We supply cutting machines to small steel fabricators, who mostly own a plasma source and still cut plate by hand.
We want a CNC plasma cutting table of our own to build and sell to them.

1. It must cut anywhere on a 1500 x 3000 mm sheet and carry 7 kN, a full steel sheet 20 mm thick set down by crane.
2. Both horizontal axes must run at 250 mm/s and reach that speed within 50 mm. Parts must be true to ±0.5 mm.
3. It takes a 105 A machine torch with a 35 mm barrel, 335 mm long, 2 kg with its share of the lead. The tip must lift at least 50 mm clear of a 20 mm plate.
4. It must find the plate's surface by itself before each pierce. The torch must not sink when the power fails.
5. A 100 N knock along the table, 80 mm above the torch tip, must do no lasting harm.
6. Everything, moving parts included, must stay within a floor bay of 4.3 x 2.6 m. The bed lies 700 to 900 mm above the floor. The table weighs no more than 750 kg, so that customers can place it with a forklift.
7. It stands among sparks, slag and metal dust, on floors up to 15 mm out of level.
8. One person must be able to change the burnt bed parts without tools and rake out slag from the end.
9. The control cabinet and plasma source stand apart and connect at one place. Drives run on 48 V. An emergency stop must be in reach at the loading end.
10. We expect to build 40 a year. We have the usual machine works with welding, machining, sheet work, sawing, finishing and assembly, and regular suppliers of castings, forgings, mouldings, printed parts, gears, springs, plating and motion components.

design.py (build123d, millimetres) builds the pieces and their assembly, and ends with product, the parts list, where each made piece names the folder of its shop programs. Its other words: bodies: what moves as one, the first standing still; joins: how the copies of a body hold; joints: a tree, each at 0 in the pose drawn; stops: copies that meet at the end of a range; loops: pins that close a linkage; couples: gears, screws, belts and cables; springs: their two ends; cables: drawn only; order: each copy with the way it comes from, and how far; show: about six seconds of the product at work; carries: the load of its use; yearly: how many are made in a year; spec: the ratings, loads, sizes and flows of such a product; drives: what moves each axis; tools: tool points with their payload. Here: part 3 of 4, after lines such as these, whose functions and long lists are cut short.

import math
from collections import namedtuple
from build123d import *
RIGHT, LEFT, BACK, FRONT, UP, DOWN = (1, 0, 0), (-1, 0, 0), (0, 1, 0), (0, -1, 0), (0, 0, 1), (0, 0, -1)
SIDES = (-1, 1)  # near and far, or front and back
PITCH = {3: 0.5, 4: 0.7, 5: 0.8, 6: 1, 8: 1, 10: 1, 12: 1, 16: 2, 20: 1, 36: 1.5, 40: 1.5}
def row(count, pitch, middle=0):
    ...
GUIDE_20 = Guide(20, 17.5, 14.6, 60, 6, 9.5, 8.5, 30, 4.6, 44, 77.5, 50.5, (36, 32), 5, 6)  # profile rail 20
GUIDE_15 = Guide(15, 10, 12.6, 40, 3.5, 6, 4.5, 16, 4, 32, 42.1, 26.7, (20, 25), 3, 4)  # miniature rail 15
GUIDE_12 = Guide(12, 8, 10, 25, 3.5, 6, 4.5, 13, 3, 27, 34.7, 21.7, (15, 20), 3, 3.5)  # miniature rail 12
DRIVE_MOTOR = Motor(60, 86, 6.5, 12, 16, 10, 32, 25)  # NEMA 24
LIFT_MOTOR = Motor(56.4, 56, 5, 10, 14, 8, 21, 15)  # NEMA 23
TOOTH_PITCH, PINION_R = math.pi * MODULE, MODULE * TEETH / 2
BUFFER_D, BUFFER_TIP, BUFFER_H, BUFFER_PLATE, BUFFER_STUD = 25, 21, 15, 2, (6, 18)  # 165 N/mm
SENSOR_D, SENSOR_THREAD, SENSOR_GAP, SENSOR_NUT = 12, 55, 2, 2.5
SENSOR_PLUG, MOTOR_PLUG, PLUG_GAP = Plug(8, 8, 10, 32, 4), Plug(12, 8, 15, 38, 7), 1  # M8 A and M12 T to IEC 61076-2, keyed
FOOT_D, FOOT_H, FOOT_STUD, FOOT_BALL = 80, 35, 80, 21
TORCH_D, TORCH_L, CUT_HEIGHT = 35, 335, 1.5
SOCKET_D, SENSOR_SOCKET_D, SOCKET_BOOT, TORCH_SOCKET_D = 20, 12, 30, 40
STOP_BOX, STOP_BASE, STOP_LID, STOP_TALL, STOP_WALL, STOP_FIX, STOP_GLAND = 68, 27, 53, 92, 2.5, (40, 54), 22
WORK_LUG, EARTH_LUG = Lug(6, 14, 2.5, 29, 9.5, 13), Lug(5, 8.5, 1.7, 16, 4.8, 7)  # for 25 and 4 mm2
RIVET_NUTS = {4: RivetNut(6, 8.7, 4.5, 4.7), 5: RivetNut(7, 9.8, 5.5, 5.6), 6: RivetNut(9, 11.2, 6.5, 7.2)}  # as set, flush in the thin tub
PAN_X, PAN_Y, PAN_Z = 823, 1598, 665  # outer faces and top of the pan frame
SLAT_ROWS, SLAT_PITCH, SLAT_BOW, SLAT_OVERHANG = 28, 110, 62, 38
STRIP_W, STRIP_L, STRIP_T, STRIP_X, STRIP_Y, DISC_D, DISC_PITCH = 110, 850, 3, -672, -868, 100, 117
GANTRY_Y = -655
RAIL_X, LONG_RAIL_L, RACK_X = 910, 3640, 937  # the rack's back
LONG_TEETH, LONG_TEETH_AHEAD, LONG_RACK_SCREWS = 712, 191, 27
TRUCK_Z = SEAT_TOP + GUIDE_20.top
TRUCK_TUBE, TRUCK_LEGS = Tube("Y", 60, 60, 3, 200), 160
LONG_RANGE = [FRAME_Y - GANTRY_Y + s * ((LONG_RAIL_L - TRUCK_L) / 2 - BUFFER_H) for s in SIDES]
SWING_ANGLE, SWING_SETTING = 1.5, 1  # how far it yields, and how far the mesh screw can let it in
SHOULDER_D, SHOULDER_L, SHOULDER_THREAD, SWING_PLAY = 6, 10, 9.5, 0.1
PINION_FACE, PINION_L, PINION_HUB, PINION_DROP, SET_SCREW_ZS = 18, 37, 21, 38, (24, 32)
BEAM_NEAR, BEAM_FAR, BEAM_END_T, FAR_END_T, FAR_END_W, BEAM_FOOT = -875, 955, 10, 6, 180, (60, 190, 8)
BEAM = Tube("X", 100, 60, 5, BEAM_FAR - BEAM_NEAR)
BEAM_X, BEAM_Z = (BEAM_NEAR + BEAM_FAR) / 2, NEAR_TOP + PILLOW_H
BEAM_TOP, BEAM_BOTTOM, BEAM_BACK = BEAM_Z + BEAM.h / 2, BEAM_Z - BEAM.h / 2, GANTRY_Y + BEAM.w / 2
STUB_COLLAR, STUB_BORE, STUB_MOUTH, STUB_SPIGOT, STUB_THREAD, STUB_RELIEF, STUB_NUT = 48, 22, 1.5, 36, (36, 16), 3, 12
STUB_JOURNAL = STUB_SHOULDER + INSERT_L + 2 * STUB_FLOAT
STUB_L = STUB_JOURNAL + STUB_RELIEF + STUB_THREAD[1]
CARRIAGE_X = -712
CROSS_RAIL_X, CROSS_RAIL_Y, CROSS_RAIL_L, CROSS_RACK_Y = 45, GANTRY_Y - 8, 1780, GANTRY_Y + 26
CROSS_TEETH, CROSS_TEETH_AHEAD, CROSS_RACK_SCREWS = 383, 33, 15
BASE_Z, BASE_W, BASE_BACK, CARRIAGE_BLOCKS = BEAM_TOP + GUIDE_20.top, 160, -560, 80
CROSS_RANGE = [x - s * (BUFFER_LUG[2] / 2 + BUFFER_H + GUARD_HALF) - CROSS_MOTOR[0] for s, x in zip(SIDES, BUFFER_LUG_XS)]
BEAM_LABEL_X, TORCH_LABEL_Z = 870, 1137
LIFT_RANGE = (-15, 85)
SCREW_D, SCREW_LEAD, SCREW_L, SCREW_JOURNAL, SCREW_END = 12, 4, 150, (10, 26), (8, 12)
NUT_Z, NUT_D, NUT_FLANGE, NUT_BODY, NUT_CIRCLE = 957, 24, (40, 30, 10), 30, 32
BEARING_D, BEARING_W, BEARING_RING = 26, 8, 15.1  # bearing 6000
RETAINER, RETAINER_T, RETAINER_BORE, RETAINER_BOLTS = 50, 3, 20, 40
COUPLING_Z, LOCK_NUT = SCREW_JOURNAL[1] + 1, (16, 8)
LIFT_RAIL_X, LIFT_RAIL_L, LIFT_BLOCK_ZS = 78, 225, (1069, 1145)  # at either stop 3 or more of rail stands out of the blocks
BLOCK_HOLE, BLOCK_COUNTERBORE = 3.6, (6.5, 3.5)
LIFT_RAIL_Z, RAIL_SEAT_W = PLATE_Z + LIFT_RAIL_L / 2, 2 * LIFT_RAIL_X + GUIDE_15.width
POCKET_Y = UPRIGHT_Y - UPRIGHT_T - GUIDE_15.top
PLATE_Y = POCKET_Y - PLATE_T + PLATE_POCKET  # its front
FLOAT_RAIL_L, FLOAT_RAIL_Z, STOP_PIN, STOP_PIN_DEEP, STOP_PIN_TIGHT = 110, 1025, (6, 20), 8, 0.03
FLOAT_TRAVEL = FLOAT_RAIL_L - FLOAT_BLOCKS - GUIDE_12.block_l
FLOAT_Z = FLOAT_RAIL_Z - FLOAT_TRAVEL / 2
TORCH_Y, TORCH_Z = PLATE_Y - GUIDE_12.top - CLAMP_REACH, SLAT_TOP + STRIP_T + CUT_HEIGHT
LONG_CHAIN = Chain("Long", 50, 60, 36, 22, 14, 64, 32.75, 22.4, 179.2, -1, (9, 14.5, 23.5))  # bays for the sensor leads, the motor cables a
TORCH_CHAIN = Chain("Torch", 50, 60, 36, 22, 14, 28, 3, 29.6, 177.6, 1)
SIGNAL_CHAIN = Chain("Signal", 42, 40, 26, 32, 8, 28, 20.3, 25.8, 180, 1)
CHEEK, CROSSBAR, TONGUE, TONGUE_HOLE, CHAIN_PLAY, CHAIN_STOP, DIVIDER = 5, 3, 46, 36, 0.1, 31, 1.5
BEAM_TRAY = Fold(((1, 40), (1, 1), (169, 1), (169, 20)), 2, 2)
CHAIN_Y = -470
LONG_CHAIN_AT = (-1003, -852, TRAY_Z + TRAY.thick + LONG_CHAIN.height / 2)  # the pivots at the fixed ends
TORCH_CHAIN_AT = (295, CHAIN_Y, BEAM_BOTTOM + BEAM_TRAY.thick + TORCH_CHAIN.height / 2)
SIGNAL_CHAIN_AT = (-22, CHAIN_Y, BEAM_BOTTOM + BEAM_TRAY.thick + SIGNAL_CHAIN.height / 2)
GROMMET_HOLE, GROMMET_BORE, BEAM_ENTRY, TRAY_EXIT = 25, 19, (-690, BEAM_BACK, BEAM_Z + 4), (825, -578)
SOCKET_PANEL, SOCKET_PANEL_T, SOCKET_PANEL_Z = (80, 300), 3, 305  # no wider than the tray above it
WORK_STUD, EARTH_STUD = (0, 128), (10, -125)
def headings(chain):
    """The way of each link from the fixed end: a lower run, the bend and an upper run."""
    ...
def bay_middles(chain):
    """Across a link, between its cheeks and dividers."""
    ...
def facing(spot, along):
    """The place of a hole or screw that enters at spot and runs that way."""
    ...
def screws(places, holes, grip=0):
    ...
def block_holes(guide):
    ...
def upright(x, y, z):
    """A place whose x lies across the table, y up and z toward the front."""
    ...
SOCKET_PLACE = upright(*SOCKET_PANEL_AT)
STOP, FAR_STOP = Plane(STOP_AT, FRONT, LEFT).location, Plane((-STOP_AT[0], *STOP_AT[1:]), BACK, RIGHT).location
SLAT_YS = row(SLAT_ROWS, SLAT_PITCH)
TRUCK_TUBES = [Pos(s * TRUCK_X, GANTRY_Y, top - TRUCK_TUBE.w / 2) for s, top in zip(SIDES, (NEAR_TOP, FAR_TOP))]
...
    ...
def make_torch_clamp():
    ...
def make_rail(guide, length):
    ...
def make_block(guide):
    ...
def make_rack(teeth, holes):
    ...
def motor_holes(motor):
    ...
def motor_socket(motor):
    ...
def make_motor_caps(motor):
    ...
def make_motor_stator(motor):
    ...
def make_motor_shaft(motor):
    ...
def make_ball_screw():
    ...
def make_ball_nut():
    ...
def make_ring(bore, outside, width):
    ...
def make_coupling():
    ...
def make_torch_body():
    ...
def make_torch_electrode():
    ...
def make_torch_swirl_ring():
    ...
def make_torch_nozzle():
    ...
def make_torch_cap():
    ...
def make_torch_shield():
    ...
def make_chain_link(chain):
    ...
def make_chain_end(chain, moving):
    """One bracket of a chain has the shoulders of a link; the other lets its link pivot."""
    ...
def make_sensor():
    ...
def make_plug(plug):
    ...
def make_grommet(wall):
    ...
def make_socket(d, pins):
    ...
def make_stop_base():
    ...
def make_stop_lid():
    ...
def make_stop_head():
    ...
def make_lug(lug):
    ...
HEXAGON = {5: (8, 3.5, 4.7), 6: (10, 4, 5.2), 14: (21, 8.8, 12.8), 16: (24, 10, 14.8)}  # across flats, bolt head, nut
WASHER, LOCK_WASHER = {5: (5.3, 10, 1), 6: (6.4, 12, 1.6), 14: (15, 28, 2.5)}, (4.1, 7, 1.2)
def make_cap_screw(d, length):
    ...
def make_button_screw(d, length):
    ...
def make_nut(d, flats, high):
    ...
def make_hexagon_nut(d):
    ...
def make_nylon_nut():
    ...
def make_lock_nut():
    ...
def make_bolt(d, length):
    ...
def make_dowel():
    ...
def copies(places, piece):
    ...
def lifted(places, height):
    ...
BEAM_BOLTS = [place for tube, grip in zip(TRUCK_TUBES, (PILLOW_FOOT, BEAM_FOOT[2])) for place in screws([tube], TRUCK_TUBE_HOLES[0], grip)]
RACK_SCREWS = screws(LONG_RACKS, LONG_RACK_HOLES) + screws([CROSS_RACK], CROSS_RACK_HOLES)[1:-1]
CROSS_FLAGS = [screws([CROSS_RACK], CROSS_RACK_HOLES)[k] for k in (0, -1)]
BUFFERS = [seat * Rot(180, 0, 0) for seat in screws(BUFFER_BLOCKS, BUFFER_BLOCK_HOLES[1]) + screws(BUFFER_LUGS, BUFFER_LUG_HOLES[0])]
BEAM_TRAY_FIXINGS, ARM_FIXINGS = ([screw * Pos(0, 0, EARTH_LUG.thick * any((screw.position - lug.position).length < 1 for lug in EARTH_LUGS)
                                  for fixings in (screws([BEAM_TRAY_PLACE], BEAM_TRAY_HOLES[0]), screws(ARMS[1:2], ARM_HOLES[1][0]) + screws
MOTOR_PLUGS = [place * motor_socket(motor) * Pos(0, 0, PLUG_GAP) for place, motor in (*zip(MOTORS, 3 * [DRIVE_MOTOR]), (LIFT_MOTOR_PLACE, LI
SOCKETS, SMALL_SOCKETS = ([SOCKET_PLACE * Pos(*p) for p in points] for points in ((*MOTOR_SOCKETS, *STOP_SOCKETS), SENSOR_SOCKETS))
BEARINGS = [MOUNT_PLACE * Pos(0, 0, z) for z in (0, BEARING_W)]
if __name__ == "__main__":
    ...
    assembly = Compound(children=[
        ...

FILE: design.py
        *copies(BEAM_BOLTS, make_ring(*WASHER[14])),  # Beam washer
        *copies(lifted(BEAM_BOLTS[:2], WASHER[14][2]), make_bolt(14, 40)),  # Pillow bolt
        *copies(lifted(BEAM_BOLTS[2:], WASHER[14][2]), make_bolt(14, 30)),  # Foot bolt
        *copies(screws(TRUCK_TUBES, TRUCK_TUBE_HOLES[0], -TRUCK_TUBE.wall - HEXAGON[14][2]), make_hexagon_nut(14)),  # Beam nut
        CROSS_RAIL * make_rail(GUIDE_20, CROSS_RAIL_L),  # Cross rail-1
        *copies(CROSS_BLOCKS, make_block(GUIDE_20)),  # Cross block
        CROSS_RACK * make_rack(CROSS_TEETH, CROSS_RACK_HOLES),  # Cross rack-1
        *copies(lifted(CROSS_FLAGS, HEXAGON[5][2]), make_bolt(5, 30)),  # Cross flag bolt
        *copies(CROSS_FLAGS, make_hexagon_nut(5)),  # Cross flag nut
        BEAM_TRAY_PLACE * make_beam_tray(),  # Beam tray-1
        *copies(BEAM_TRAY_FIXINGS, make_button_screw(5, 10)),  # Beam tray screw
        facing(BEAM_ENTRY, FRONT) * make_grommet(BEAM.wall),  # Beam grommet-1
        Pos(*TRAY_EXIT, BEAM_BOTTOM + BEAM_TRAY.thick) * make_grommet(BEAM_TRAY.thick),  # Tray grommet-1
        ARMS[0] * make_truck_arm(),  # Truck arm-1
        *copies(screws(ARMS[:1], ARM_HOLES[0][0]), make_cap_screw(6, 16)),  # Truck arm screw
        BASE * make_carriage_base(),  # Carriage base-1
        UPRIGHT * make_carriage_upright(),  # Carriage upright-1
        LIFT_STOP_PLACE * make_lift_stop(),  # Lift stop-1
        *copies(screws([LIFT_STOP_PLACE], LIFT_STOP_HOLES[0]), make_button_screw(5, 20)),  # Lift stop screw
        *copies(GUSSETS, make_gusset()),  # Gusset
        ARMS[1] * make_torch_chain_arm(),  # Torch chain arm-1
        ARMS[2] * make_signal_chain_arm(),  # Signal chain arm-1
        *copies(ARM_FIXINGS, make_button_screw(5, 10)),  # Arm screw
        MOUNT_PLACE * make_lift_mount(),  # Lift mount-1
        *copies(screws([UPRIGHT], UPRIGHT_HOLES[1]), make_button_screw(5, 20)),  # Mount screw
        LIFT_MOTOR_PLACE * make_motor_caps(LIFT_MOTOR),  # Lift motor caps-1
        LIFT_MOTOR_PLACE * make_motor_stator(LIFT_MOTOR),  # Lift motor stator-1
        LIFT_MOTOR_PLACE * make_motor_shaft(LIFT_MOTOR),  # Lift motor shaft-1
        *copies(screws([LIFT_MOTOR_PLACE], motor_holes(LIFT_MOTOR)), make_cap_screw(4, 12)),  # Lift motor screw
        MOUNT_PLACE * Pos(0, 0, COUPLING_Z) * make_coupling(),  # Coupling-1
        MOUNT_PLACE * make_ball_screw(),  # Ball screw-1
        NUT_BRACKET * make_ball_nut(),  # Ball nut-1
        *copies(BEARINGS, make_ring(SCREW_JOURNAL[0], BEARING_RING, BEARING_W)),  # Bearing inner ring
        *copies(BEARINGS, make_ring(BEARING_RING + 0.6, BEARING_D, BEARING_W)),  # Bearing outer ring
        MOUNT_PLACE * Pos(0, 0, 2 * BEARING_W) * make_ring(SCREW_JOURNAL[0] + 0.1, 14, 1),  # Shim ring-1
        MOUNT_PLACE * Pos(0, 0, 2 * BEARING_W + 1) * make_lock_nut(),  # Lock nut-1
        MOUNT_PLACE * Pos(0, 0, -RETAINER_T) * make_bearing_retainer(),  # Bearing retainer-1
        *copies(screws([MOUNT_PLACE], MOUNT_HOLES[1], RETAINER_T), make_button_screw(3, 8)),  # Retainer screw
        NUT_BRACKET * make_nut_bracket(),  # Nut bracket-1
        *copies(screws([NUT_BRACKET], BRACKET_HOLES[0], NUT_FLANGE[2]), make_cap_screw(4, 16)),  # Ball nut screw
        PLATE * make_torch_plate(),  # Torch plate-1
        upright(CARRIAGE_X, PLATE_Y, TORCH_LABEL_Z) * make_torch_label(),  # Torch label-1
        *copies(LIFT_RAILS, make_rail(GUIDE_15, LIFT_RAIL_L)),  # Lift rail
        *copies(LIFT_BLOCKS, make_block(GUIDE_15)),  # Lift block
        *copies(screws(LIFT_RAILS, LIFT_RAIL_HOLES, -GUIDE_15.sink), make_cap_screw(3, 10)),  # Lift rail screw
        *copies(screws([UPRIGHT], UPRIGHT_HOLES[0], -BLOCK_COUNTERBORE[1]), make_cap_screw(3, 8)),  # Lift block screw
        *copies(screws([PLATE], PLATE_HOLES[1]), make_cap_screw(5, 8)),  # Lift flag screw
        PROBE_PLACE * make_probe_bracket(),  # Probe bracket-1
        *copies(screws([PROBE_PLACE], PROBE_HOLES[0]), make_button_screw(5, 20)),  # Plate screw
        FLOAT_RAIL * make_rail(GUIDE_12, FLOAT_RAIL_L),  # Float rail-1
        *copies(FLOAT_BLOCK_PLACES, make_block(GUIDE_12)),  # Float block
        *copies(screws([FLOAT_RAIL], FLOAT_RAIL_HOLES, -GUIDE_12.sink), make_cap_screw(3, 8)),  # Float rail screw
        *copies(screws([PLATE], PLATE_HOLES[4], -STOP_PIN_DEEP), make_dowel()),  # Stop pin
        CLAMP_PLACE * make_torch_clamp(),  # Torch clamp-1
        *copies(screws([CLAMP_PLACE], CLAMP_HOLES[0]), make_cap_screw(3, 18)),  # Clamp screw
        *copies(screws([CLAMP_PLACE], CLAMP_HOLES[1]), make_cap_screw(5, 20)),  # Pinch screw
        *copies(screws([CLAMP_PLACE], CLAMP_HOLES[3]), make_cap_screw(5, 12)),  # Float flag screw
        TORCH * make_torch_body(),  # Torch body-1
        TORCH * make_torch_electrode(),  # Torch electrode-1
        TORCH * make_torch_swirl_ring(),  # Torch swirl ring-1
        TORCH * make_torch_nozzle(),  # Torch nozzle-1
        TORCH * make_torch_cap(),  # Torch cap-1
        TORCH * make_torch_shield(),  # Torch shield-1
        *copies(SENSORS, make_sensor()),  # Sensor
        *copies(SENSOR_NUTS, make_nut(SENSOR_D, 15, SENSOR_NUT)),  # Sensor nut
        *copies(SENSOR_PLUGS, make_plug(SENSOR_PLUG)),  # Sensor plug
        *copies(MOTOR_PLUGS, make_plug(MOTOR_PLUG)),  # Motor plug
        LINKS[0][0] * make_chain_end(LONG_CHAIN, False),  # Long chain fixed end-1
        *copies(LINKS[0][:-1], make_chain_link(LONG_CHAIN)),  # Long chain link
        LINKS[0][-1] * make_chain_end(LONG_CHAIN, True),  # Long chain moving end-1
        LINKS[1][0] * make_chain_end(TORCH_CHAIN, False),  # Torch chain fixed end-1
        *copies(LINKS[1][:-1], make_chain_link(TORCH_CHAIN)),  # Torch chain link
        LINKS[1][-1] * make_chain_end(TORCH_CHAIN, True),  # Torch chain moving end-1
        LINKS[2][0] * make_chain_end(SIGNAL_CHAIN, False),  # Signal chain fixed end-1
        *copies(LINKS[2][:-1], make_chain_link(SIGNAL_CHAIN)),  # Signal chain link
        LINKS[2][-1] * make_chain_end(SIGNAL_CHAIN, True),  # Signal chain moving end-1
        *copies(CHAIN_SCREWS, make_button_screw(5, 16)),  # Chain screw
        *copies(CHAIN_NUTS, make_nylon_nut()),  # Chain nut
        *copies(SOCKETS[:4], make_socket(SOCKET_D, 4)),  # Motor socket
        *copies(SOCKETS[4:], make_socket(SOCKET_D, 6)),  # Signal socket
        *copies(lifted(SOCKETS, SOCKET_PANEL_T), make_nut(SOCKET_D, 23, 2.5)),  # Socket nut
        *copies(SMALL_SOCKETS, make_socket(SENSOR_SOCKET_D, 4)),  # Sensor socket
        *copies(lifted(SMALL_SOCKETS, SOCKET_PANEL_T), make_nut(SENSOR_SOCKET_D, 14, 2)),  # Sensor socket nut
        SOCKET_PLACE * make_socket(TORCH_SOCKET_D, 9),  # Torch socket-1
        SOCKET_PLACE * Pos(0, 0, SOCKET_PANEL_T) * make_nut(TORCH_SOCKET_D, 46, 5),  # Torch socket nut-1

        *copies(WORK_LUGS, make_lug(WORK_LUG)),  # Work lug
        WORK_LUGS[1] * Pos(0, 0, WORK_LUG.thick) * make_cap_screw(6, 16),  # Work screw-1
        SOCKET_PLACE * facing((*WORK_STUD, 0), UP) * make_hexagon_nut(6),  # Work nut-1
        *copies(EARTH_LUGS, make_lug(EARTH_LUG)),  # Earth lug
        SOCKET_PLACE * Pos(*EARTH_STUD, SOCKET_PANEL_T) * make_cap_screw(5, 16),  # Earth screw-1
        EARTH_LUGS[0] * Pos(0, 0, EARTH_LUG.thick) * make_nylon_nut(),  # Earth nut-1
        *copies([STOP, FAR_STOP], make_stop_base()),  # Stop base
        *copies([STOP, FAR_STOP], make_stop_lid()),  # Stop lid
        *copies([STOP, FAR_STOP], make_stop_head()),  # Stop head
        *copies(screws([STOP, FAR_STOP], STOP_HOLES), make_button_screw(4, 12)),  # Stop screw
    ])


# ---- The product
def names(piece, last, first=1):
    return [f"{piece}-{k}" for k in range(first, last + 1)]


def point(place, *at):
    return list((place * Pos(*at)).position)


def made(finish, material, *pieces, **more):
    return {p: {"folder": p.lower().replace(" ", "_"), "material": material, "finish": finish, **more} for p in pieces}


def bought(name, material, finish, grams, *threads, **more):
    return {"bought": name, "material": material, "finish": finish, "grams": grams, **({"threads": list(threads)} if threads else {}), **more}


def thread(male, d, start, end, x=0, y=0, pitch=None):
    return {"male": male, "d": d, "pitch": pitch or PITCH[d], "from": [x, y, start], "to": [x, y, end]}


def tapped(sets):
    return [{"male": False, "d": h.d, "pitch": PITCH[h.d], "from": list(s), "to": list(Vector(s) + Vector(h.along) * h.depth)} for h in sets if h.tapped for s in h.spots]


def guide_set(name, label, guide, rail_grams, block_grams):
    holes = [thread(False, guide.thread, z, z - guide.deep, x, y) for x, y, z in block_holes(guide).spots]
    return {f"{name} rail": bought(label, "bearing steel", "ground steel", rail_grams), f"{name} block": bought(label, "bearing steel", "ground steel", block_grams, *holes)}


def chain_set(chain, label, grams):
    return {f"{chain.name} chain {part}": bought(label, "PA6-GF30", "black plastic", grams * share) for part, share in (("link", 1), ("fixed end", 0.8), ("moving end", 0.7))}


def motor_set(name, label, motor, grams):
    socket = {**thread(True, MOTOR_PLUG.thread, 0, 0), "from": point(motor_socket(motor), 0, 0, 0), "to": point(motor_socket(motor), 0, 0, MOTOR_PLUG.stub)}
    return {f"{name} caps": bought(label, "die-cast aluminium", "aluminium", grams[0], socket), f"{name} stator": bought(label, "laminated steel", "black paint", grams[1]),
            f"{name} shaft": bought(label, "stainless steel 303", "ground steel", grams[2])}


BLACK, ORANGE, STEEL, SHEET, ALUMINIUM = "#1c1d20 paint", "#f2691c paint", "mild steel S235", "steel DC01", "aluminium 6061-T6"
PILLOW_NAME, FOOT_NAME = "cast pillow block with ball insert, size 208, bore 40", "levelling foot M16 x 80, base 80, 800 kg"
SCREW_NAME, TORCH_NAME = "ball screw and nut 12 x 4, thread 150 long, 8.8 kN", "plasma machine torch 105 A, barrel 35, with consumables"
STOP_NAME = "emergency stop station 68 x 68, 40 mm head, 2 NC, with cable gland"
BUFFER_NAME = "rubber foot with stud 25 x 15, M6 x 18, 27 kg"
# Screws and set screws on the gantry that have no locking nut or washer go in with medium thread lock.
STANDARD = {
    "ISO4762 M3x8": ["Float rail screw", "Lift block screw"], "ISO4762 M3x10": ["Lift rail screw"], "ISO4762 M3x18": ["Clamp screw"], "ISO4762 M4x12": ["Lift motor screw", "Drive motor screw"],
    "ISO4762 M4x16": ["Ball nut screw"], "ISO4762 M5x8": ["Lift flag screw"], "ISO4762 M5x12": ["Float flag screw"],
    "ISO4762 M5x16": ["Rail screw", "Block screw", "Earth screw"], "ISO4762 M5x20": ["Pinch screw"], "ISO4762 M5x25": ["Mesh screw"],
    "ISO4762 M6x16": ["Truck arm screw", "Work screw"], "ISO4762 M6x55": ["Buffer screw"], "ISO7380 M3x8": ["Retainer screw"], "ISO7380 M4x12": ["Stop screw"],
    "ISO7380 M5x10": ["Beam tray screw", "Arm screw"], "ISO7380 M5x16": ["Chain screw"], "ISO7380 M5x20": ["Mount screw", "Plate screw", "Lift stop screw"],
    "ISO7380 M5x25": ["Rack screw"], "ISO7380 M6x16": ["Tray screw"], "ISO10642 M5x12": ["Long flag screw"], "ISO4026 M5x6": ["Set screw"],
    "ISO4017 M5x30": ["Cross flag bolt"], "ISO4017 M5x50": ["Spring screw"], "ISO4017 M6x16": ["Wall screw"], "ISO4017 M14x30": ["Foot bolt"], "ISO4017 M14x40": ["Pillow bolt"],
    "ISO4032 M5": ["Spring nut", "Mesh nut", "Cross flag nut"], "ISO4032 M6": ["Work nut"], "ISO4032 M14": ["Beam nut"], "ISO4032 M16": ["Foot nut"],
    "ISO7040 M5": ["Chain nut", "Earth nut"], "ISO7089 M5": ["Spring washer", "Block washer"], "ISO7089 M6": ["Wall washer"], "ISO7089 M14": ["Beam washer"],
    "ISO2338 6x20": ["Stop pin"], "TAPPING 4.8x13": ["Panel screw"], "BEARING 6000": ["Bearing inner ring", "Bearing outer ring"]}
BRIGHT = ("Pinch screw", "Plate screw", "Wall screw", "Wall washer", "Rack screw", "Work screw", "Earth screw", "Beam tray screw", "Arm screw")
RIVET_NAMES = {6: "Large rivet nut", 5: "Comb rivet nut", 4: "Stop rivet nut"}
PIECES = {
    **made(BLACK, STEEL, "Near member", "Far member", "Stringer", "Leg", "Tie", "Sill", "Post", "Pan rail", "End rail", "Bearer", "Middle bearer", "Spacer", "Socket panel"),
    **made(ORANGE, SHEET, "Lower panel", "Right hand side wall", "Left hand side wall", "End wall", "Leading comb", "Trailing comb", "Slat rest", "Chain tray", "Beam tray", "Probe bracket"),
    **made(BLACK, STEEL, "Seat strip", threads=tapped(SEAT_HOLES)),
    **made(BLACK, STEEL, "Foot pad", threads=tapped(PAD_HOLES)),
    **made(BLACK, STEEL, "Buffer block", threads=tapped(BUFFER_BLOCK_HOLES)),
    **made(ORANGE, STEEL, "Near truck leg", "Far truck leg", "Truck tube", "Stub plate", "Beam foot", "Beam end plate", "Truck arm", "Gusset", "Pinion guard"),
    **made(ORANGE, STEEL, "Truck plate", threads=tapped(TRUCK_HOLES)),
    **made(ORANGE, STEEL, "Spring lug", threads=tapped(SPRING_LUG_HOLES)),
    **made(ORANGE, STEEL, "Swing plate", threads=tapped(SWING_HOLES)),
    **made(ORANGE, STEEL, "Buffer lug", threads=tapped(BUFFER_LUG_HOLES)),
    **made(ORANGE, STEEL, "Beam", threads=tapped(BEAM_HOLES)),
    **made(ORANGE, STEEL, "Carriage base", threads=tapped(BASE_HOLES)),
    **made(ORANGE, STEEL, "Carriage upright", threads=tapped(UPRIGHT_HOLES)),
    **made(ORANGE, STEEL, "Stub", threads=[thread(True, STUB_THREAD[0], STUB_JOURNAL + STUB_RELIEF, STUB_L)]),
    **made(ORANGE, ALUMINIUM, "Torch plate"),
    **made("blackened steel", STEEL, "Slat", "Far slat"),
    **made("zinc steel", STEEL, "Torch chain arm", "Signal chain arm", "Bearing retainer", "Long flag", "Lift stop"),
    **made("aluminium", ALUMINIUM, "Lift mount", "Nut bracket"),
    **made("aluminium", "aluminium 5052-H32", "Beam label", "Torch label", "Frame label"),
    **made("blackened steel", "steel C45", "Pinion"),
    **made("steel", "spring steel", "Mesh spring"),
    **made("black plastic", "phenolic laminate", "Torch clamp"),
    "Work strip": bought("steel strip 110 x 3, with three discs cut out", STEEL, "steel", 1650, prop=True),
    **{piece: {"bought": name, **({"finish": "zinc steel"} if piece in BRIGHT else {})} for name, pieces in STANDARD.items() for piece in pieces},
    **{RIVET_NAMES[d]: bought(f"blind rivet nut M{d}, small countersunk head, sheet 0.5-3, steel", "zinc steel", "zinc steel", grams, thread(False, d, nut.thread - nut.length, -nut.length))
       for (d, nut), grams in zip(RIVET_NUTS.items(), (1.1, 1.6, 3.4))},
    **guide_set("Long", "profile rail and two carriages 20, standard, 3640 long, 17.8 kN", GUIDE_20, 8040, 300),
    **guide_set("Cross", "profile rail and two carriages 20, standard, 1780 long, 17.8 kN", GUIDE_20, 3930, 300),
    **guide_set("Lift", "profile rail and two carriages miniature 15, standard, 225 long, 4.61 kN", GUIDE_15, 238, 59),
    **guide_set("Float", "profile rail and two carriages miniature 12, standard, 110 long, 2.84 kN", GUIDE_12, 72, 34),
    **motor_set("Drive motor", "NEMA stepper motor 24, 60 x 86, D shaft 10, 3 N m, 4.2 A, with M12 T socket", DRIVE_MOTOR, (190, 1190, 25)),
    **motor_set("Lift motor", "NEMA stepper motor 23, 56 x 56, D shaft 8, 1.2 N m, 2.8 A, with M12 T socket", LIFT_MOTOR, (125, 565, 10)),
    "Long rack": bought("spur rack module 1.5, 20 x 20, drilled, 3355 long", "steel C45", "steel", 9530),
    "Cross rack": bought("spur rack module 1.5, 20 x 20, drilled, 1805 long", "steel C45", "steel", 5130),
    "Foot stud": bought(FOOT_NAME, "zinc steel", "zinc steel", 189, thread(True, 16, 0, FOOT_STUD)),
    "Foot base": bought(FOOT_NAME, "pa6", "black plastic", 30),
    "Member plug": bought("tube plug 100 x 100, wall 3", "LDPE", "black plastic", 45),
    "Stringer plug": bought("tube plug 100 x 60, wall 2.5", "LDPE", "black plastic", 29),
    "Pan rail plug": bought("tube plug 120 x 40, wall 2", "LDPE", "black plastic", 24),
    "Sill plug": bought("tube plug 60 x 40, wall 2", "LDPE", "black plastic", 13),
    "Buffer": bought(BUFFER_NAME, "rubber", "black rubber", 6.5),
    "Buffer stud": bought(BUFFER_NAME, "zinc steel", "zinc steel", 9.86, thread(True, BUFFER_STUD[0], 0, BUFFER_STUD[1])),
    "Pivot screw": bought("shoulder screw 6 x 10, M5, ISO 7379, 12.9", "alloy steel 12.9", "blackened steel", 6, thread(True, 5, 0, -SHOULDER_THREAD)),
    "Pivot shim": bought("shim rings 6 x 12, DIN 988, 4.9 high", "steel", "steel", 3.2),
    "Comb screw": bought("wing screw M5 x 12, steel", "steel", "blackened steel", 9.6, thread(True, 5, 0, -12)),
    "Drive motor washer": bought("spring lock washer M4, DIN 7980", "spring steel", "blackened steel", 0.2),
    "Lock nut": bought("bearing lock nut M10x1 with set screw, 16 across flats, 8 high", "steel", "blackened steel", 9, thread(False, SCREW_JOURNAL[0], 0, LOCK_NUT[1])),
    "Pillow housing": bought(PILLOW_NAME, "cast iron", "#77797a paint", 1380),
    "Pillow outer ring": bought(PILLOW_NAME, "bearing steel 100Cr6 with rubber seals", "bright steel", 341),
    "Pillow inner ring": bought(PILLOW_NAME, "bearing steel 100Cr6", "bright steel", 279),
    "Stub nut": bought("thin hexagon nut M36x1.5, 50 across flats, 12 high", "steel", "zinc steel", 105, thread(False, STUB_THREAD[0], 0, STUB_NUT)),
    "Beam grommet": bought("rubber grommet for a 25 mm hole, 25 x 19, 5 mm panel", "rubber EPDM", "black rubber", 2),
    "Tray grommet": bought("rubber grommet for a 25 mm hole, 25 x 19, 2 mm panel", "rubber EPDM", "black rubber", 2),
    "Coupling": bought("flexible clamp coupling 20 x 25, bores 8 and 8, 1.5 N m", "aluminium", "aluminium", 17),
    "Ball screw": bought(SCREW_NAME, "bearing steel", "bright steel", 145, thread(True, SCREW_JOURNAL[0], 2 * BEARING_W, SCREW_JOURNAL[1])),
    "Ball nut": bought(SCREW_NAME, "bearing steel", "grey steel", 137),
    "Shim ring": bought("spacer ring 10 x 14 x 1 for a ball screw's fixed bearing", "steel", "steel", 0.6),
    "Torch body": bought(TORCH_NAME, "glass-fibre epoxy on brass", "black plastic", 520),
    "Torch electrode": bought(TORCH_NAME, "copper", "copper", 22),
    "Torch swirl ring": bought(TORCH_NAME, "polyimide", "brown plastic", 7),
    "Torch nozzle": bought(TORCH_NAME, "copper", "copper", 20),
    "Torch cap": bought(TORCH_NAME, "brass with an insulating sleeve", "black plastic", 60),
    "Torch shield": bought(TORCH_NAME, "copper", "copper", 32),
    "Sensor": bought("inductive proximity sensor M12 x 1, flush, 4 mm, 24 V, with M8 socket", "brass, nickel plated", "nickel", 25,
                     thread(True, SENSOR_D, 0, SENSOR_THREAD), thread(True, SENSOR_PLUG.thread, SENSOR_THREAD, SENSOR_THREAD + SENSOR_PLUG.stub)),
    "Sensor plug": bought("M8 A plug, 3 contacts, 60 V, 3 A, moulded on a screened chain cable", "TPU", "black plastic", 5, thread(False, SENSOR_PLUG.thread, 0, SENSOR_PLUG.stub - PLUG_GAP)),
    "Motor plug": bought("M12 T plug, 4 contacts, 63 V, 12 A, moulded on a screened chain cable", "TPU", "black plastic", 14, thread(False, MOTOR_PLUG.thread, 0, MOTOR_PLUG.stub - PLUG_GAP)),
    "Sensor nut": bought("hex lock nut M12x1, 15 across flats, 2.5 high", "brass, nickel plated", "nickel", 2, thread(False, SENSOR_D, 0, SENSOR_NUT)),
    **chain_set(LONG_CHAIN, "cable chain 30 x 50, pitch 50, radius 90, opening bars, two dividers, end brackets with tie combs", 34),
    **chain_set(TORCH_CHAIN, "cable chain 30 x 50, pitch 50, radius 90, opening bars, end brackets with tie combs", 33),
    **chain_set(SIGNAL_CHAIN, "cable chain 20 x 30, pitch 42, radius 75, opening bars, end brackets with tie combs", 21),
    "Motor socket": bought("GX20 panel socket with clamping boot, 4 pins, 250 V, 10 A", "zinc alloy", "nickel", 24, thread(True, SOCKET_D, 0, 13)),
    "Signal socket": bought("GX20 panel socket with clamping boot, 6 pins, 250 V, 7 A", "zinc alloy", "nickel", 24, thread(True, SOCKET_D, 0, 13)),
    "Socket nut": bought("hex lock nut M20x1, 23 across flats, 2.5 high", "brass, nickel plated", "nickel", 3, thread(False, SOCKET_D, 0, 2.5)),
    "Sensor socket": bought("GX12 panel socket with clamping boot, 4 pins, 125 V, 5 A", "zinc alloy", "nickel", 9, thread(True, SENSOR_SOCKET_D, 0, 13)),
    "Sensor socket nut": bought("hex lock nut M12x1, 14 across flats, 2 high", "brass, nickel plated", "nickel", 1, thread(False, SENSOR_SOCKET_D, 0, 2)),
    "Torch socket": bought("plasma torch central connector, panel mount, 120 A, 8 bar", "PBT-GF30 V0", "black plastic", 110, thread(True, TORCH_SOCKET_D, 0, 13)),
    "Torch socket nut": bought("hex lock nut M40x1.5, 46 across flats, 5 high", "brass, nickel plated", "nickel", 24, thread(False, TORCH_SOCKET_D, 0, 5)),
    "Work lug": bought("bare ring terminal 25 mm2, M6", "copper, tinned", "tin", 9),
    "Earth lug": bought("bare ring terminal 4 mm2, M5", "copper, tinned", "tin", 1.5),
    "Stop base": bought(STOP_NAME, "abs", "grey plastic", 80),
    "Stop lid": bought(STOP_NAME, "abs", "yellow plastic", 54),
    "Stop head": bought(STOP_NAME, "pa6", "red plastic", 14)}

LONG_SCREWS, CROSS_SCREWS = 2 * len(LONG_RAIL_HOLES.spots), len(CROSS_RAIL_HOLES.spots)
LONG_RAIL_SCREWS, CROSS_RAIL_SCREWS = names("Rail screw", LONG_SCREWS), names("Rail screw", LONG_SCREWS + CROSS_SCREWS, LONG_SCREWS + 1)
LONG_RACK_FIXINGS, CROSS_RACK_FIXINGS = names("Rack screw", 2 * LONG_RACK_SCREWS), names("Rack screw", len(RACK_SCREWS), 2 * LONG_RACK_SCREWS + 1)
TORCH_PARTS = ["Torch body-1", "Torch electrode-1", "Torch swirl ring-1", "Torch nozzle-1", "Torch cap-1", "Torch shield-1"]
PILLOW_PARTS = ["Pillow housing-1", "Pillow outer ring-1", "Pillow inner ring-1"]
CROSS_TUBES = [*names("End rail", 2), *names("Bearer", 2), "Middle bearer-1"]
DRIVE_NAMES, MEMBER_NAMES = ("near", "far", "cross"), ("Near member-1", "Far member-1")


def mount_parts(k):
    return [*[f"{piece}-{k}" for piece in ("Spring lug", "Pinion guard", "Mesh spring", "Spring washer", "Spring screw", "Spring nut")],
            *names("Pivot screw", 2 * k, 2 * k - 1), *names("Pivot shim", 2 * k, 2 * k - 1)]


def link_body(chain, k):
    return f"{chain.name.lower()} link {k + 1}"


def link_bends(chain):
    """The bend at each link's hinge, from the end that holds the chain square."""
    ways = [0, *headings(chain), 180]
    return {link_body(chain, k): ways[k + 1 + (chain.sense < 0)] - ways[k + (chain.sense < 0)] for k in range(chain.links)[::chain.sense]}


def chain_joints(chain, links, ends, axis):
    """A hinge for each link, and the pin that closes the chain at its other end."""
    bends, (first, last), pins = link_bends(chain), ends[::chain.sense], [list(link.position) for link in links[::chain.sense]]
    hinges = [{"name": body, "type": "hinge", "on": on, "moves": body, "at": at, "axis": list(Vector(axis) * chain.sense), "range": [-bend, CHAIN_STOP - bend], "limp": True}
              for (body, bend), on, at in zip(bends.items(), [first, *bends], pins)]
    return hinges, {"between": [hinges[-1]["moves"], last], "at": pins[-1], "axis": axis}


CHAIN_HINGES, LOOPS = zip(*map(chain_joints, CHAINS, LINKS, (("frame", "gantry"), ("gantry", "carriage"), ("gantry", "carriage")), (RIGHT, FRONT, BACK)))
TRUCK_RIVETS = names("Large rivet nut", len(RIVET_SEATS[6]), len(RIVET_SEATS[6]) - 1)
FRAME_RIVETS = [copy for d, seats in RIVET_SEATS.items() for copy in names(RIVET_NAMES[d], len(seats)) if copy not in TRUCK_RIVETS]
BODIES = {
    "frame": ["Near member-1"],
    "gantry": [*names("Long block", 4), *names("Truck plate", 2), *names("Near truck leg", 2), *names("Far truck leg", 2), *names("Truck tube", 2), *names("Block washer", 16), *names("Block screw", 16),
               *mount_parts(1), *mount_parts(2), "Beam-1", "Stub plate-1", "Stub-1", "Beam foot-1", "Beam end plate-1", "Beam label-1", *PILLOW_PARTS, "Stub nut-1",
               *names("Beam washer", 4), *names("Pillow bolt", 2), *names("Foot bolt", 2), *names("Beam nut", 4), "Cross rail-1", *CROSS_RAIL_SCREWS, "Cross rack-1", *CROSS_RACK_FIXINGS,
               *names("Cross flag bolt", 2), *names("Cross flag nut", 2), *names("Buffer lug", 2), *names("Buffer", 6, 5), *names("Buffer stud", 6, 5), "Beam tray-1", *names("Beam tray screw", 5), "Beam grommet-1", "Tray grommet-1",
               "Truck arm-1", *TRUCK_RIVETS, *names("Truck arm screw", 2), "Earth lug-2", "Earth lug-3", *names("Sensor", 3), *names("Sensor nut", 3), *names("Sensor plug", 3),
               "Long chain moving end-1", "Torch chain fixed end-1", "Signal chain fixed end-1", *names("Chain screw", 8, 3), *names("Chain nut", 8, 3)],
    "carriage": [*names("Cross block", 2), *names("Block washer", 24, 17), *names("Block screw", 24, 17), "Carriage base-1", "Carriage upright-1", *names("Gusset", 2), *mount_parts(3), "Torch chain arm-1", "Signal chain arm-1",
                 *names("Arm screw", 4), "Earth lug-4", "Lift mount-1", *names("Mount screw", 4), "Lift motor caps-1", "Lift motor stator-1", *names("Lift motor screw", 4), *names("Bearing outer ring", 2),
                 "Bearing retainer-1", *names("Retainer screw", 4), *names("Lift block", 4), *names("Lift block screw", 16), *names("Sensor", 5, 4), *names("Sensor nut", 5, 4),
                 *names("Sensor plug", 5, 4), "Motor plug-4", "Lift stop-1", *names("Lift stop screw", 2), "Torch chain moving end-1", "Signal chain moving end-1", *names("Chain screw", 12, 9), *names("Chain nut", 12, 9)],
    "lifter": ["Torch plate-1", "Torch label-1", "Ball nut-1", "Nut bracket-1", *names("Ball nut screw", 4), *names("Lift rail", 2), *names("Lift rail screw", 12), *names("Lift flag screw", 2),
               "Probe bracket-1", *names("Plate screw", 2), "Float rail-1", *names("Float rail screw", 5), *names("Stop pin", 2), "Sensor-6", "Sensor plug-6", *names("Sensor nut", 7, 6)],
    "torch": [*names("Float block", 2), "Torch clamp-1", *names("Clamp screw", 8), *names("Pinch screw", 2), "Float flag screw-1", *TORCH_PARTS],
    "lift rotor": ["Lift motor shaft-1", "Coupling-1", "Ball screw-1", *names("Bearing inner ring", 2), "Shim ring-1", "Lock nut-1"],
    **{f"{name} drive": [*[f"{piece}-{k}" for piece in ("Swing plate", "Mesh screw", "Mesh nut", "Drive motor caps", "Drive motor stator", "Motor plug")],
                         *names("Drive motor washer", 4 * k, 4 * k - 3), *names("Drive motor screw", 4 * k, 4 * k - 3)] for k, name in enumerate(DRIVE_NAMES, 1)},
    **{f"{name} rotor": [f"Drive motor shaft-{k}", f"Pinion-{k}", *names("Set screw", 2 * k, 2 * k - 1)] for k, name in enumerate(DRIVE_NAMES, 1)},
    **{link_body(chain, k): [f"{chain.name} chain link-{k + 1}"] for chain in CHAINS for k in range(chain.links)},
    "stop button": ["Stop head-1"],
    "far stop button": ["Stop head-2"]}

# MIG fillet welds
WELDS = [
    *[(f"Leg-{5 * s + k}", other) for s in (0, 1) for k in range(1, 6) for other in (f"Stringer-{s + 1}", MEMBER_NAMES[s])],
    *[(f"Seat strip-{s + 1}", MEMBER_NAMES[s]) for s in (0, 1)],
    *[(f"Foot pad-{3 * s + k}", f"Stringer-{s + 1}") for s in (0, 1) for k in (1, 2, 3)],
    *[(tie, f"{other}-{s}") for tie in names("Tie", 3) for s in (1, 2) for other in ("Stringer", "Sill")],
    *[(f"Post-{8 * s + k}", f"{other}-{s + 1}") for s in (0, 1) for k in range(1, 9) for other in ("Sill", "Pan rail")],
    *[(cross, rail) for cross in CROSS_TUBES for rail in names("Pan rail", 2)],
    *[(f"Spacer-{3 * s + k}", other) for s in (0, 1) for k in (1, 2, 3) for other in (f"Pan rail-{s + 1}", MEMBER_NAMES[s])],
    ("Socket panel-1", "Leg-1"),
    *[(f"{leg} truck leg-{k}", f"{other}-{s}") for s, leg in ((1, "Near"), (2, "Far")) for k in (1, 2) for other in ("Truck plate", "Truck tube")],
    *[(f"{piece}-{k}", plate) for piece in ("Spring lug", "Pinion guard") for k, plate in enumerate(("Truck plate-1", "Truck plate-2", "Carriage base-1"), 1)],
    ("Stub-1", "Stub plate-1"), ("Stub plate-1", "Beam-1"), ("Beam foot-1", "Beam-1"), ("Beam end plate-1", "Beam-1"), ("Buffer lug-1", "Beam-1"), ("Buffer lug-2", "Beam-1"),
    ("Carriage base-1", "Carriage upright-1"), *[(gusset, other) for gusset in names("Gusset", 2) for other in ("Carriage base-1", "Carriage upright-1")]]
PLUGGED = (("Member plug", MEMBER_NAMES), ("Stringer plug", names("Stringer", 2)), ("Pan rail plug", names("Pan rail", 2)), ("Sill plug", names("Sill", 2)))
HALF_ROWS = SLAT_ROWS // 2
SLAT_NAMES = names("Slat", SLAT_ROWS) + names("Far slat", SLAT_ROWS)
SLAT_SEATS = [(SLAT_NAMES[SLAT_ROWS * s + k], seat) for s in (0, 1) for k in range(SLAT_ROWS)
              for seat in (f"Slat rest-{2 * s + 1 + k // HALF_ROWS}", *[f"{kind} comb-{s + 3 - 2 * (k // HALF_ROWS)}" for kind in ("Leading", "Trailing")])]
JOINS = [
    *[[*pair, "weld"] for pair in WELDS],
    *[[f"{plug}-{2 * s + k}", tubes[s], "press"] for plug, tubes in PLUGGED for s in (0, 1) for k in (1, 2)],
    *[[f"{RIVET_NAMES[d]}-{k}", tube, "crimp"] for d, seats in RIVET_SEATS.items() for k, (tube, _) in enumerate(seats, 1)],
    *[[*pair, "rests"] for pair in SLAT_SEATS],
    *[["Work strip-1", f"Slat-{k + 1}", "rests"] for k, y in enumerate(SLAT_YS) if abs(y - SLAT_BOW / 2 - STRIP_Y) < STRIP_L / 2 - 5],
    ["Beam label-1", "Beam-1", "glue"], ["Torch label-1", "Torch plate-1", "glue"], ["Frame label-1", "Near member-1", "glue"],
    ["Stop pin-1", "Torch plate-1", "press"], ["Stop pin-2", "Torch plate-1", "press"],
    ["Torch clamp-1", "Torch body-1", "clamp"], ["Coupling-1", "Ball screw-1", "clamp"], ["Coupling-1", "Lift motor shaft-1", "clamp"]]


FLOAT_RANGE = [0, FLOAT_TRAVEL]
PINION_TURN = math.degrees(1 / PINION_R)  # degrees a millimetre
CARRIERS = ("gantry", "gantry", "carriage")
JOINTS = [
    {"name": "long", "type": "slide", "on": "frame", "moves": "gantry", "at": [-RAIL_X, GANTRY_Y, TRUCK_Z], "axis": BACK, "range": LONG_RANGE},
    {"name": "cross", "type": "slide", "on": "gantry", "moves": "carriage", "at": [CARRIAGE_X, CROSS_RAIL_Y, BASE_Z], "axis": RIGHT, "range": CROSS_RANGE},
    {"name": "lift", "type": "slide", "on": "carriage", "moves": "lifter", "at": [CARRIAGE_X, POCKET_Y, LIFT_RAIL_Z], "axis": UP, "range": LIFT_RANGE},
    {"name": "float", "type": "slide", "on": "lifter", "moves": "torch", "at": [CARRIAGE_X, PLATE_Y, FLOAT_Z], "axis": UP, "range": FLOAT_RANGE, "holds_by": "load"},
    *[{"name": f"{name} swing", "type": "hinge", "on": on, "moves": f"{name} drive", "at": point(drive, *PIVOT_HOLES.spots[0]), "axis": UP, "range": [0, SWING_ANGLE]} for name, on, drive in zip(DRIVE_NAMES, CARRIERS, DRIVES)],
    *[{"name": f"{name} rotor", "type": "hinge", "on": f"{name} drive", "moves": f"{name} rotor", "at": point(drive, 0, 0, 0), "axis": UP} for name, drive in zip(DRIVE_NAMES, DRIVES)],
    {"name": "lift rotor", "type": "hinge", "on": "carriage", "moves": "lift rotor", "at": point(MOUNT_PLACE, 0, 0, 0), "axis": UP},
    {"name": "stop button", "type": "slide", "on": "frame", "moves": "stop button", "at": point(STOP, 0, 0, STOP_TALL), "axis": RIGHT, "range": [0, 5]},
    {"name": "far stop button", "type": "slide", "on": "frame", "moves": "far stop button", "at": point(FAR_STOP, 0, 0, STOP_TALL), "axis": LEFT, "range": [0, 5]},
    *[hinge for hinges in CHAIN_HINGES for hinge in hinges]]
STOPS = [{"joint": joint, "at": at, "between": pair} for joint, at, pair in (
    ("long", LONG_RANGE[0], ["Truck plate-1", "Buffer-1"]), ("long", LONG_RANGE[1], ["Truck plate-1", "Buffer-2"]),
    ("cross", CROSS_RANGE[0], ["Pinion guard-3", "Buffer-5"]), ("cross", CROSS_RANGE[1], ["Pinion guard-3", "Buffer-6"]),
    ("lift", LIFT_RANGE[0], ["Torch plate-1", "Lift stop-1"]), ("lift", LIFT_RANGE[1], ["Nut bracket-1", "Carriage upright-1"]),
    ("float", FLOAT_RANGE[0], ["Float block-1", "Stop pin-1"]), ("float", FLOAT_RANGE[1], ["Float block-2", "Stop pin-2"]),
    *[(f"{name} swing", 0, [f"Mesh screw-{k}", f"Spring lug-{k}"]) for k, name in enumerate(DRIVE_NAMES, 1)])]
COUPLES = [
    {"follows": "near rotor", "drive": "long", "ratio": -PINION_TURN, "between": ["Pinion-1", "Long rack-1"]},
    {"follows": "far rotor", "drive": "long", "ratio": PINION_TURN, "between": ["Pinion-2", "Long rack-2"]},
    {"follows": "cross rotor", "drive": "cross", "ratio": -PINION_TURN, "between": ["Pinion-3", "Cross rack-1"]},
    {"follows": "lift rotor", "drive": "lift", "ratio": -360 / SCREW_LEAD, "between": ["Ball screw-1", "Ball nut-1"], "unit": True}]
# A stepper is rated at half its holding torque: 1.5 N m on a 12.75 radius gives 115 N, and a side needs 65 N for friction and 1 m/s2.
# At 630 rpm it is a third: the lift's 0.4 N m on a 4 lead at 90% gives 560 N, for 51 N of weight.
AXES = [
    {"joint": "long", "by": ["Drive motor caps-1", "Drive motor shaft-1"], "rated": 115, "peak": 235, "speed": 250},
    {"joint": "long", "by": ["Drive motor caps-2", "Drive motor shaft-2"], "rated": 115, "peak": 235, "speed": 250},
    {"joint": "cross", "by": ["Drive motor caps-3", "Drive motor shaft-3"], "rated": 115, "peak": 235, "speed": 250},
    {"joint": "lift", "by": ["Lift motor caps-1", "Lift motor shaft-1"], "rated": 560, "peak": 1690, "speed": 42}]


def put(parts, way=None, travel=40, **more):
    return {"put": [parts] if isinstance(parts, str) else list(parts), **({"from": list(way), "travel": travel} if way else {}), **more}


def group(name, *steps):
    return {"group": name, "steps": list(steps)}


def pan_rivets(s):
    """Set in the loose pan rail, before the side frame stands in front of them."""
    return [f"{RIVET_NAMES[6]}-{k}" for k, (tube, _) in enumerate(RIVET_SEATS[6], 1) if tube == f"Pan rail-{s}"]


def rivet_steps():
    """The welded frame's other rivet nuts, face by face."""
    seats = {f"{RIVET_NAMES[d]}-{k}": Plane(seat).z_dir for d in RIVET_SEATS for k, (_, seat) in enumerate(RIVET_SEATS[d], 1)}
    return [put([copy for copy in FRAME_RIVETS if copy not in pan_rivets(1) + pan_rivets(2) and seats[copy].dot(Vector(way)) > 0.9], way, 15) for way in (UP, LEFT, RIGHT)]


def buffer_steps(first, last):
    return [put([f"Buffer-{k}", f"Buffer stud-{k}"], -Plane(BUFFERS[k - 1]).z_dir, 25) for k in range(first, last + 1)]


def side_frame(s):
    return group(f"side frame {s}", put(f"Stringer-{s}"), put(names("Foot pad", 3 * s, 3 * s - 2), DOWN), put(names("Leg", 5 * s, 5 * s - 4), UP),
                 put(MEMBER_NAMES[s - 1], UP), put(f"Seat strip-{s}", UP))


def pan_side(s):
    outside = (LEFT, RIGHT)[s - 1]
    return group(f"pan side {s}", put(f"Pan rail-{s}"), put(pan_rivets(s), outside, 15), put(names("Post", 8 * s, 8 * s - 7)[::2], DOWN), put(names("Post", 8 * s, 8 * s - 7)[1::2], DOWN),
                 put(f"Sill-{s}", DOWN), put(names("Spacer", 3 * s, 3 * s - 2), outside))


def drive_unit(k):
    toward, away = (RIGHT, LEFT, FRONT)[k - 1], (LEFT, RIGHT, BACK)[k - 1]
    return group(f"drive {k}", put(f"Swing plate-{k}"), group(f"mesh screw {k}", put(f"Mesh screw-{k}"), put(f"Mesh nut-{k}", toward, 20)), put(f"@mesh screw {k}", away, 20),
                 put([f"Drive motor {part}-{k}" for part in ("caps", "stator", "shaft")], UP, 60),
                 put(names("Drive motor washer", 4 * k, 4 * k - 3), UP, 100), put(names("Drive motor screw", 4 * k, 4 * k - 3), UP, 100),
                 put(f"Pinion-{k}", DOWN), put(names("Set screw", 2 * k, 2 * k - 1), toward, 15))


def drive_fixings(k):
    """The spring goes in on its screw, which takes hold in the lug before it begins to squeeze it."""
    toward, away = (RIGHT, LEFT, FRONT)[k - 1], (LEFT, RIGHT, BACK)[k - 1]
    return [put(names("Pivot shim", 2 * k, 2 * k - 1), UP, 20), put(names("Pivot screw", 2 * k, 2 * k - 1), UP, 30),
            group(f"spring {k}", put(f"Spring screw-{k}"), put(f"Spring washer-{k}", toward, 55), put(f"Mesh spring-{k}", toward, 55)),
            put(f"@spring {k}", away, 70), put(f"Spring nut-{k}", toward, (70, 70, 12)[k - 1])]


def truck(s, leg):
    return group(f"truck {s}", put(f"Truck plate-{s}"), put(f"Spring lug-{s}", UP), put(f"Pinion guard-{s}", DOWN), put(names(f"{leg} truck leg", 2), UP), put(f"Truck tube-{s}", UP))


ORDER = [
    side_frame(1), side_frame(2), pan_side(1), pan_side(2),
    group("frame", put(names("Tie", 3)), put("@pan side 1", UP), put("@pan side 2", UP), put(CROSS_TUBES, UP, 150),
          put("@side frame 1", LEFT, 100), put("@side frame 2", RIGHT, 100), put("Socket panel-1", LEFT),
          *[put([f"{plug}-{k + e}" for plug, _ in PLUGGED for k in (1, 3)], way) for e, way in enumerate((FRONT, BACK))],
          put(names("Foot nut", 6), DOWN), *[put([f"Foot stud-{k}", f"Foot base-{k}"], DOWN, 80) for k in range(1, 7)]),
    put("@frame"), *rivet_steps(), put("Frame label-1", LEFT),
    *[put(names("Lower panel", 6 + 2 * s, 3 + 2 * s), path=[[-100 * s, 0, 0], [0, -2 * PAN_Y - 200, 0]]) for s in SIDES],
    put(names("Panel screw", 16), RIGHT), put(names("Panel screw", 32, 17), LEFT),
    put(names("Leading comb", 4), UP), put(names("Trailing comb", 4), UP), put(names("Slat rest", 4), UP), put(names("Comb screw", len(GRID_BOLTS)), UP),
    put(names("End wall", 2), UP), put("Work lug-1", UP, 20), put(names("Wall washer", 34, 21), UP), put(names("Wall screw", 34, 21), UP),
    *[put(f"{hand} hand side wall-{s}", way, 30) for s, way in ((1, LEFT), (2, RIGHT)) for hand in ("Right", "Left")],
    put(names("Wall washer", 10), LEFT, 20), put(names("Wall screw", 10), LEFT, 20), put(names("Wall washer", 20, 11), RIGHT, 20), put(names("Wall screw", 20, 11), RIGHT, 20),
    put(SLAT_NAMES, UP, 100), put("Chain tray-1", LEFT), put("Chain tray-2", LEFT), put(names("Tray screw", 8), LEFT),
    put(names("Long rail", 2), UP), put(LONG_RAIL_SCREWS, UP), put(names("Long rack", 2), UP), put(LONG_RACK_FIXINGS, UP),
    put(["Long block-2", "Long block-4"], FRONT, 1300), put(["Long block-1", "Long block-3"], FRONT, 1000),
    put(names("Buffer block", 4), UP), put(names("Buffer screw", 8), UP, 60), *buffer_steps(1, 4), put(names("Long flag", 3), UP), put(names("Long flag screw", 6), UP),
    truck(1, "Near"), truck(2, "Far"), put("@truck 1", UP), put("@truck 2", UP), put(names("Block washer", 16), UP), put(names("Block screw", 16), UP),
    put(names("Sensor", 3), UP), put(names("Sensor nut", 3), UP, 80),
    drive_unit(1), put("@drive 1", path=[[0, 0, PINION_DROP + 0.5], [-100, 0, 0]]), *drive_fixings(1),
    drive_unit(2), put("@drive 2", path=[[0, 0, PINION_DROP + 0.5], [100, 0, 0]]), *drive_fixings(2),
    group("beam", put("Stub plate-1"), put("Stub-1", LEFT), put("Beam-1", RIGHT), put("Beam foot-1", DOWN), put("Beam end plate-1", RIGHT), put(names("Buffer lug", 2), BACK), put("Beam label-1", FRONT),
          put("Cross rail-1", UP), put(CROSS_RAIL_SCREWS, UP), put("Cross rack-1", UP), put(CROSS_RACK_FIXINGS, UP), put(names("Cross flag nut", 2), UP), put(names("Cross flag bolt", 2), UP),
          put("Cross block-2", LEFT, 300), put("Cross block-1", LEFT, 250), *buffer_steps(5, 6),
          put("Beam tray-1", BACK), put(names("Earth lug", 3, 2), BACK, 20), put(names("Beam tray screw", 5), BACK, 20), put("Beam grommet-1", BACK, 20), put("Tray grommet-1", UP),
          put(PILLOW_PARTS, LEFT, 100), put("Stub nut-1", LEFT)),
    put("@beam", UP, 100), put(names("Beam washer", 4), UP),
    *[put([f"Beam nut-{k}", f"Beam nut-{k + 2}"], way, 60) for k, way in ((1, FRONT), (2, BACK))], put(names("Pillow bolt", 2) + names("Foot bolt", 2), UP, 60),
    put(TRUCK_RIVETS, BACK, 15), put("Truck arm-1", BACK), put(names("Truck arm screw", 2), BACK),
    group("ball screw", put(["Ball screw-1", "Ball nut-1"]), put("Nut bracket-1", UP, 180), put(names("Ball nut screw", 4), DOWN)),

    group("torch plate", put("Torch plate-1"), put("Torch label-1", FRONT), put(names("Lift rail", 2), BACK), put(names("Lift rail screw", 12), BACK), put(names("Lift flag screw", 2), BACK),
          put("Lift block-4", DOWN, 220), put("Lift block-3", DOWN, 150),
          put("Float rail-1", FRONT), put(names("Float rail screw", 5), FRONT), put("Float block-2", DOWN, 90), put("Float block-1", DOWN, 60), put(names("Stop pin", 2), FRONT)),
    group("torch clamp", put("Torch clamp-1"), put("Float flag screw-1", LEFT, 25)),
    group("carriage", put("Carriage base-1"), put("Spring lug-3", UP), put("Pinion guard-3", DOWN), put("Carriage upright-1", FRONT), put(names("Gusset", 2), UP, 140),
          put(names("Lift block", 2), FRONT), put(names("Lift block screw", 8), BACK), put("Lift stop-1", FRONT), put(names("Lift stop screw", 2), FRONT), put("@ball screw", DOWN, 200), put("Bearing retainer-1", UP, 120),
          *[put([f"Bearing inner ring-{k}", f"Bearing outer ring-{k}"], UP, 120) for k in (1, 2)], put("Shim ring-1", UP, 100), put("Lock nut-1", UP, 100), put("Coupling-1", UP, 100),
          put("Lift mount-1", UP, 120), put(names("Mount screw", 4), FRONT), put(names("Retainer screw", 4), DOWN, 15), put([f"Lift motor {part}-1" for part in ("caps", "stator", "shaft")], UP, 60),
          put(names("Lift motor screw", 4), UP, 80), put("@torch plate", UP, 250), put(names("Lift block screw", 16, 9), BACK), put("Probe bracket-1", FRONT), put(names("Plate screw", 2), FRONT),
          put("Sensor-5", BACK), put("Sensor nut-5", BACK, 70), put("Sensor-4", UP), put("Sensor nut-4", UP, 80),
          put("Sensor nut-7", FRONT), put("Sensor-6", LEFT, 70), put("Sensor nut-6", LEFT),
          put("@torch clamp", FRONT), put(names("Clamp screw", 8), FRONT, 80)),
    put("@carriage", UP, 120), put(names("Block washer", 24, 17), UP), put(names("Block screw", 24, 17), UP), drive_unit(3), put("@drive 3", UP, 150), *drive_fixings(3),
    put("Torch chain arm-1", RIGHT), put(names("Arm screw", 2), RIGHT), put("Signal chain arm-1", UP), put("Earth lug-4", RIGHT, 15), put(names("Arm screw", 4, 3), RIGHT, 15),
    put(TORCH_PARTS, UP, 260), put(names("Pinch screw", 2), LEFT, 30),
    put([f"{chain.name} chain {end} end-1" for chain in CHAINS for end in ("fixed", "moving")], UP, 60), put(names("Chain screw", 12), UP, 50), put(names("Chain nut", 12), DOWN, 40),
    # A link's cheeks are sprung open over its neighbours' pins
    *[put(names(f"{chain.name} chain link", chain.links)[first::2], in_place="opened") for chain in CHAINS for first in (0, 1)],
    put(names("Motor socket", 4) + names("Sensor socket", 6) + names("Signal socket", 2) + ["Torch socket-1"], BACK), put(names("Socket nut", 6) + names("Sensor socket nut", 6) + ["Torch socket nut-1"], FRONT),
    put(names("Motor plug", 4), BACK, 12), put(names("Sensor plug", 4), UP, 12), put("Sensor plug-5", BACK, 12), put("Sensor plug-6", LEFT, 12),
    put("Work lug-2", FRONT), put(["Work screw-1", "Earth screw-1"], FRONT), put("Earth lug-1", BACK), put(["Work nut-1", "Earth nut-1"], BACK),
    put("Stop base-1", LEFT), put(names("Stop screw", 2), LEFT), put(["Stop lid-1", "Stop head-1"], LEFT),
    put("Stop base-2", RIGHT), put(names("Stop screw", 4, 3), RIGHT), put(["Stop lid-2", "Stop head-2"], RIGHT),
    put("Work strip-1", path=[[0, 0, 1], [200, 0, 0], [0, 0, 50]])]


def via(body, at, way):
    return [body, [round(v, 2) for v in Vector(at)], [round(v, 4) for v in Vector(way).normalized()]]


def lane(route, across, inward):
    """One cable's points along a route of (body, point, way, side), set off sideways and along side x way, which in the long chain is toward the inside of the bend."""
    return [via(body, Vector(at) + Vector(side).normalized() * across + Vector(side).cross(Vector(way)).normalized() * inward, way) for body, at, way, side in route]


def chain_route(k, side):
    chain = CHAINS[k]
    return [(link_body(chain, i), (a.position + b.position) / 2, b.position - a.position, side) for i, (a, b) in enumerate(zip(LINKS[k], LINKS[k][1:]))]


def socket_end(place):
    return [via("frame", (place * Pos(0, 0, -SOCKET_BOOT - run)).position, BACK) for run in (0, 20)]


def plug_end(body, place, plug):
    return [via(body, (place * Pos(0, 0, plug.length)).position, -Plane(place).z_dir)]


def motor_end(body, k):
    return plug_end(body, MOTOR_PLUGS[k], MOTOR_PLUG)


def sensor_end(body, k):
    return plug_end(body, SENSOR_PLUGS[k], SENSOR_PLUG)


def lug_end(body, place, lug, inward):
    """The wire at a lug's barrel, on its way in (1) or out (-1)."""
    return [via(body, (place * Pos(lug.reach, 0, lug.tube / 2)).position, Plane(place).x_dir * -inward)]


CHAIN_X, TRAY_RUN_Z = LONG_CHAIN_AT[0], TORCH_CHAIN_AT[2]
RISER = [("frame", (CHAIN_X - 15, -1350, 350), (0, 5, 3), RIGHT), ("frame", (CHAIN_X, -1100, 520), (0, 5, 3.5), RIGHT), ("frame", (CHAIN_X, -925, LONG_CHAIN_AT[2] + 3), (0, 10, 1), RIGHT)]
CROSSOVER = [("gantry", (CHAIN_X, -462, 893), FRONT, RIGHT), ("gantry", (CHAIN_X + 19, -508, 900), (5, -5, 1.9), (1, 1, 0)), ("gantry", (CHAIN_X + 66, -527, 922), (5, 0, 2.7), BACK),
             ("gantry", (-835, -527, TRAY_RUN_Z + 10), RIGHT, BACK)]
TRUNK = RISER + chain_route(0, RIGHT) + CROSSOVER
SENSOR_BAY, MOTOR_BAY, TORCH_BAY = (-middle for middle in bay_middles(LONG_CHAIN))
MOTOR_LANES = [(across, inward) for across in row(2, 7.2, MOTOR_BAY) for inward in row(2, 7.2)]
SENSOR_LANES = [(across, inward) for across in row(2, 4.4, SENSOR_BAY) for inward in row(3, 4.4)]
SIGNAL_Z, SIGNAL_Y, TORCH_RUN_Y = SIGNAL_CHAIN_AT[2] + 2, -524, -562
SIGNAL_ROUTE = [("gantry", (-560, SIGNAL_Y, SIGNAL_Z), RIGHT, BACK), ("gantry", (30, SIGNAL_Y, SIGNAL_Z), RIGHT, BACK), ("gantry", (57, (SIGNAL_Y + CHAIN_Y) / 2, SIGNAL_Z), BACK, LEFT),
                ("gantry", (30, CHAIN_Y, SIGNAL_Z), LEFT, FRONT), *chain_route(2, FRONT)]
TORCH_RUN = [*[via("gantry", (x, TORCH_RUN_Y, TRAY_RUN_Z - 5), RIGHT) for x in (-700, 70)], via("gantry", (245, CHAIN_Y, TRAY_RUN_Z), RIGHT)]
TORCH_ARCH = [via("carriage", (-600, CHAIN_Y, 1186), (-10, 0, 1)), via("carriage", (-695, -570, 1226), (-1.5, -10, 3)), via("torch", (CARRIAGE_X - 12, -765, 1236), (0, -10, -2)),
              via("torch", (CARRIAGE_X, TORCH_Y, TORCH_Z + TORCH_L), DOWN)]


def carriage_cable(d, finish, socket, trunk_lane, chain_lane, *rest):
    return {"d": d, "finish": finish, "through": socket + lane(TRUNK, *trunk_lane) + lane(SIGNAL_ROUTE, *chain_lane) + [p for part in rest for p in part]}


def through_stub(y, z):
    x = BEAM_ENTRY[0] + y
    return [via("gantry", (x - 45, -540 + y, BEAM_ENTRY[2] + 6), (10, -5, 0)), via("gantry", (x, BEAM_BACK + 6, BEAM_ENTRY[2]), FRONT), via("gantry", (x, BEAM_BACK - 8, BEAM_ENTRY[2]), FRONT),
            via("gantry", (x - 50, GANTRY_Y - y, BEAM_Z + z), LEFT), via("gantry", (BEAM_NEAR - BEAM_END_T - STUB_L, GANTRY_Y - y, BEAM_Z + z), LEFT)]


def to_far_truck(y, dx, dy):
    x, exit_y = TRAY_EXIT[0] + dx, TRAY_EXIT[1] + dy
    return [via("gantry", (-620, y + 30, TRAY_RUN_Z + 18), (10, -4, 0)), via("gantry", (-480, y, TRAY_RUN_Z - 10), RIGHT), via("gantry", (680, y, TRAY_RUN_Z - 10), RIGHT),
            via("gantry", (x - 32, exit_y, TRAY_RUN_Z + 18), RIGHT), via("gantry", (x, exit_y, BEAM_BOTTOM + 5), DOWN), via("gantry", (x, exit_y, BEAM_BOTTOM - 30), DOWN)]


GREY, YELLOW, GREEN, DARK = "#b9bcbf plastic", "#d9c96a plastic", "#5f9a3a plastic", "black rubber"
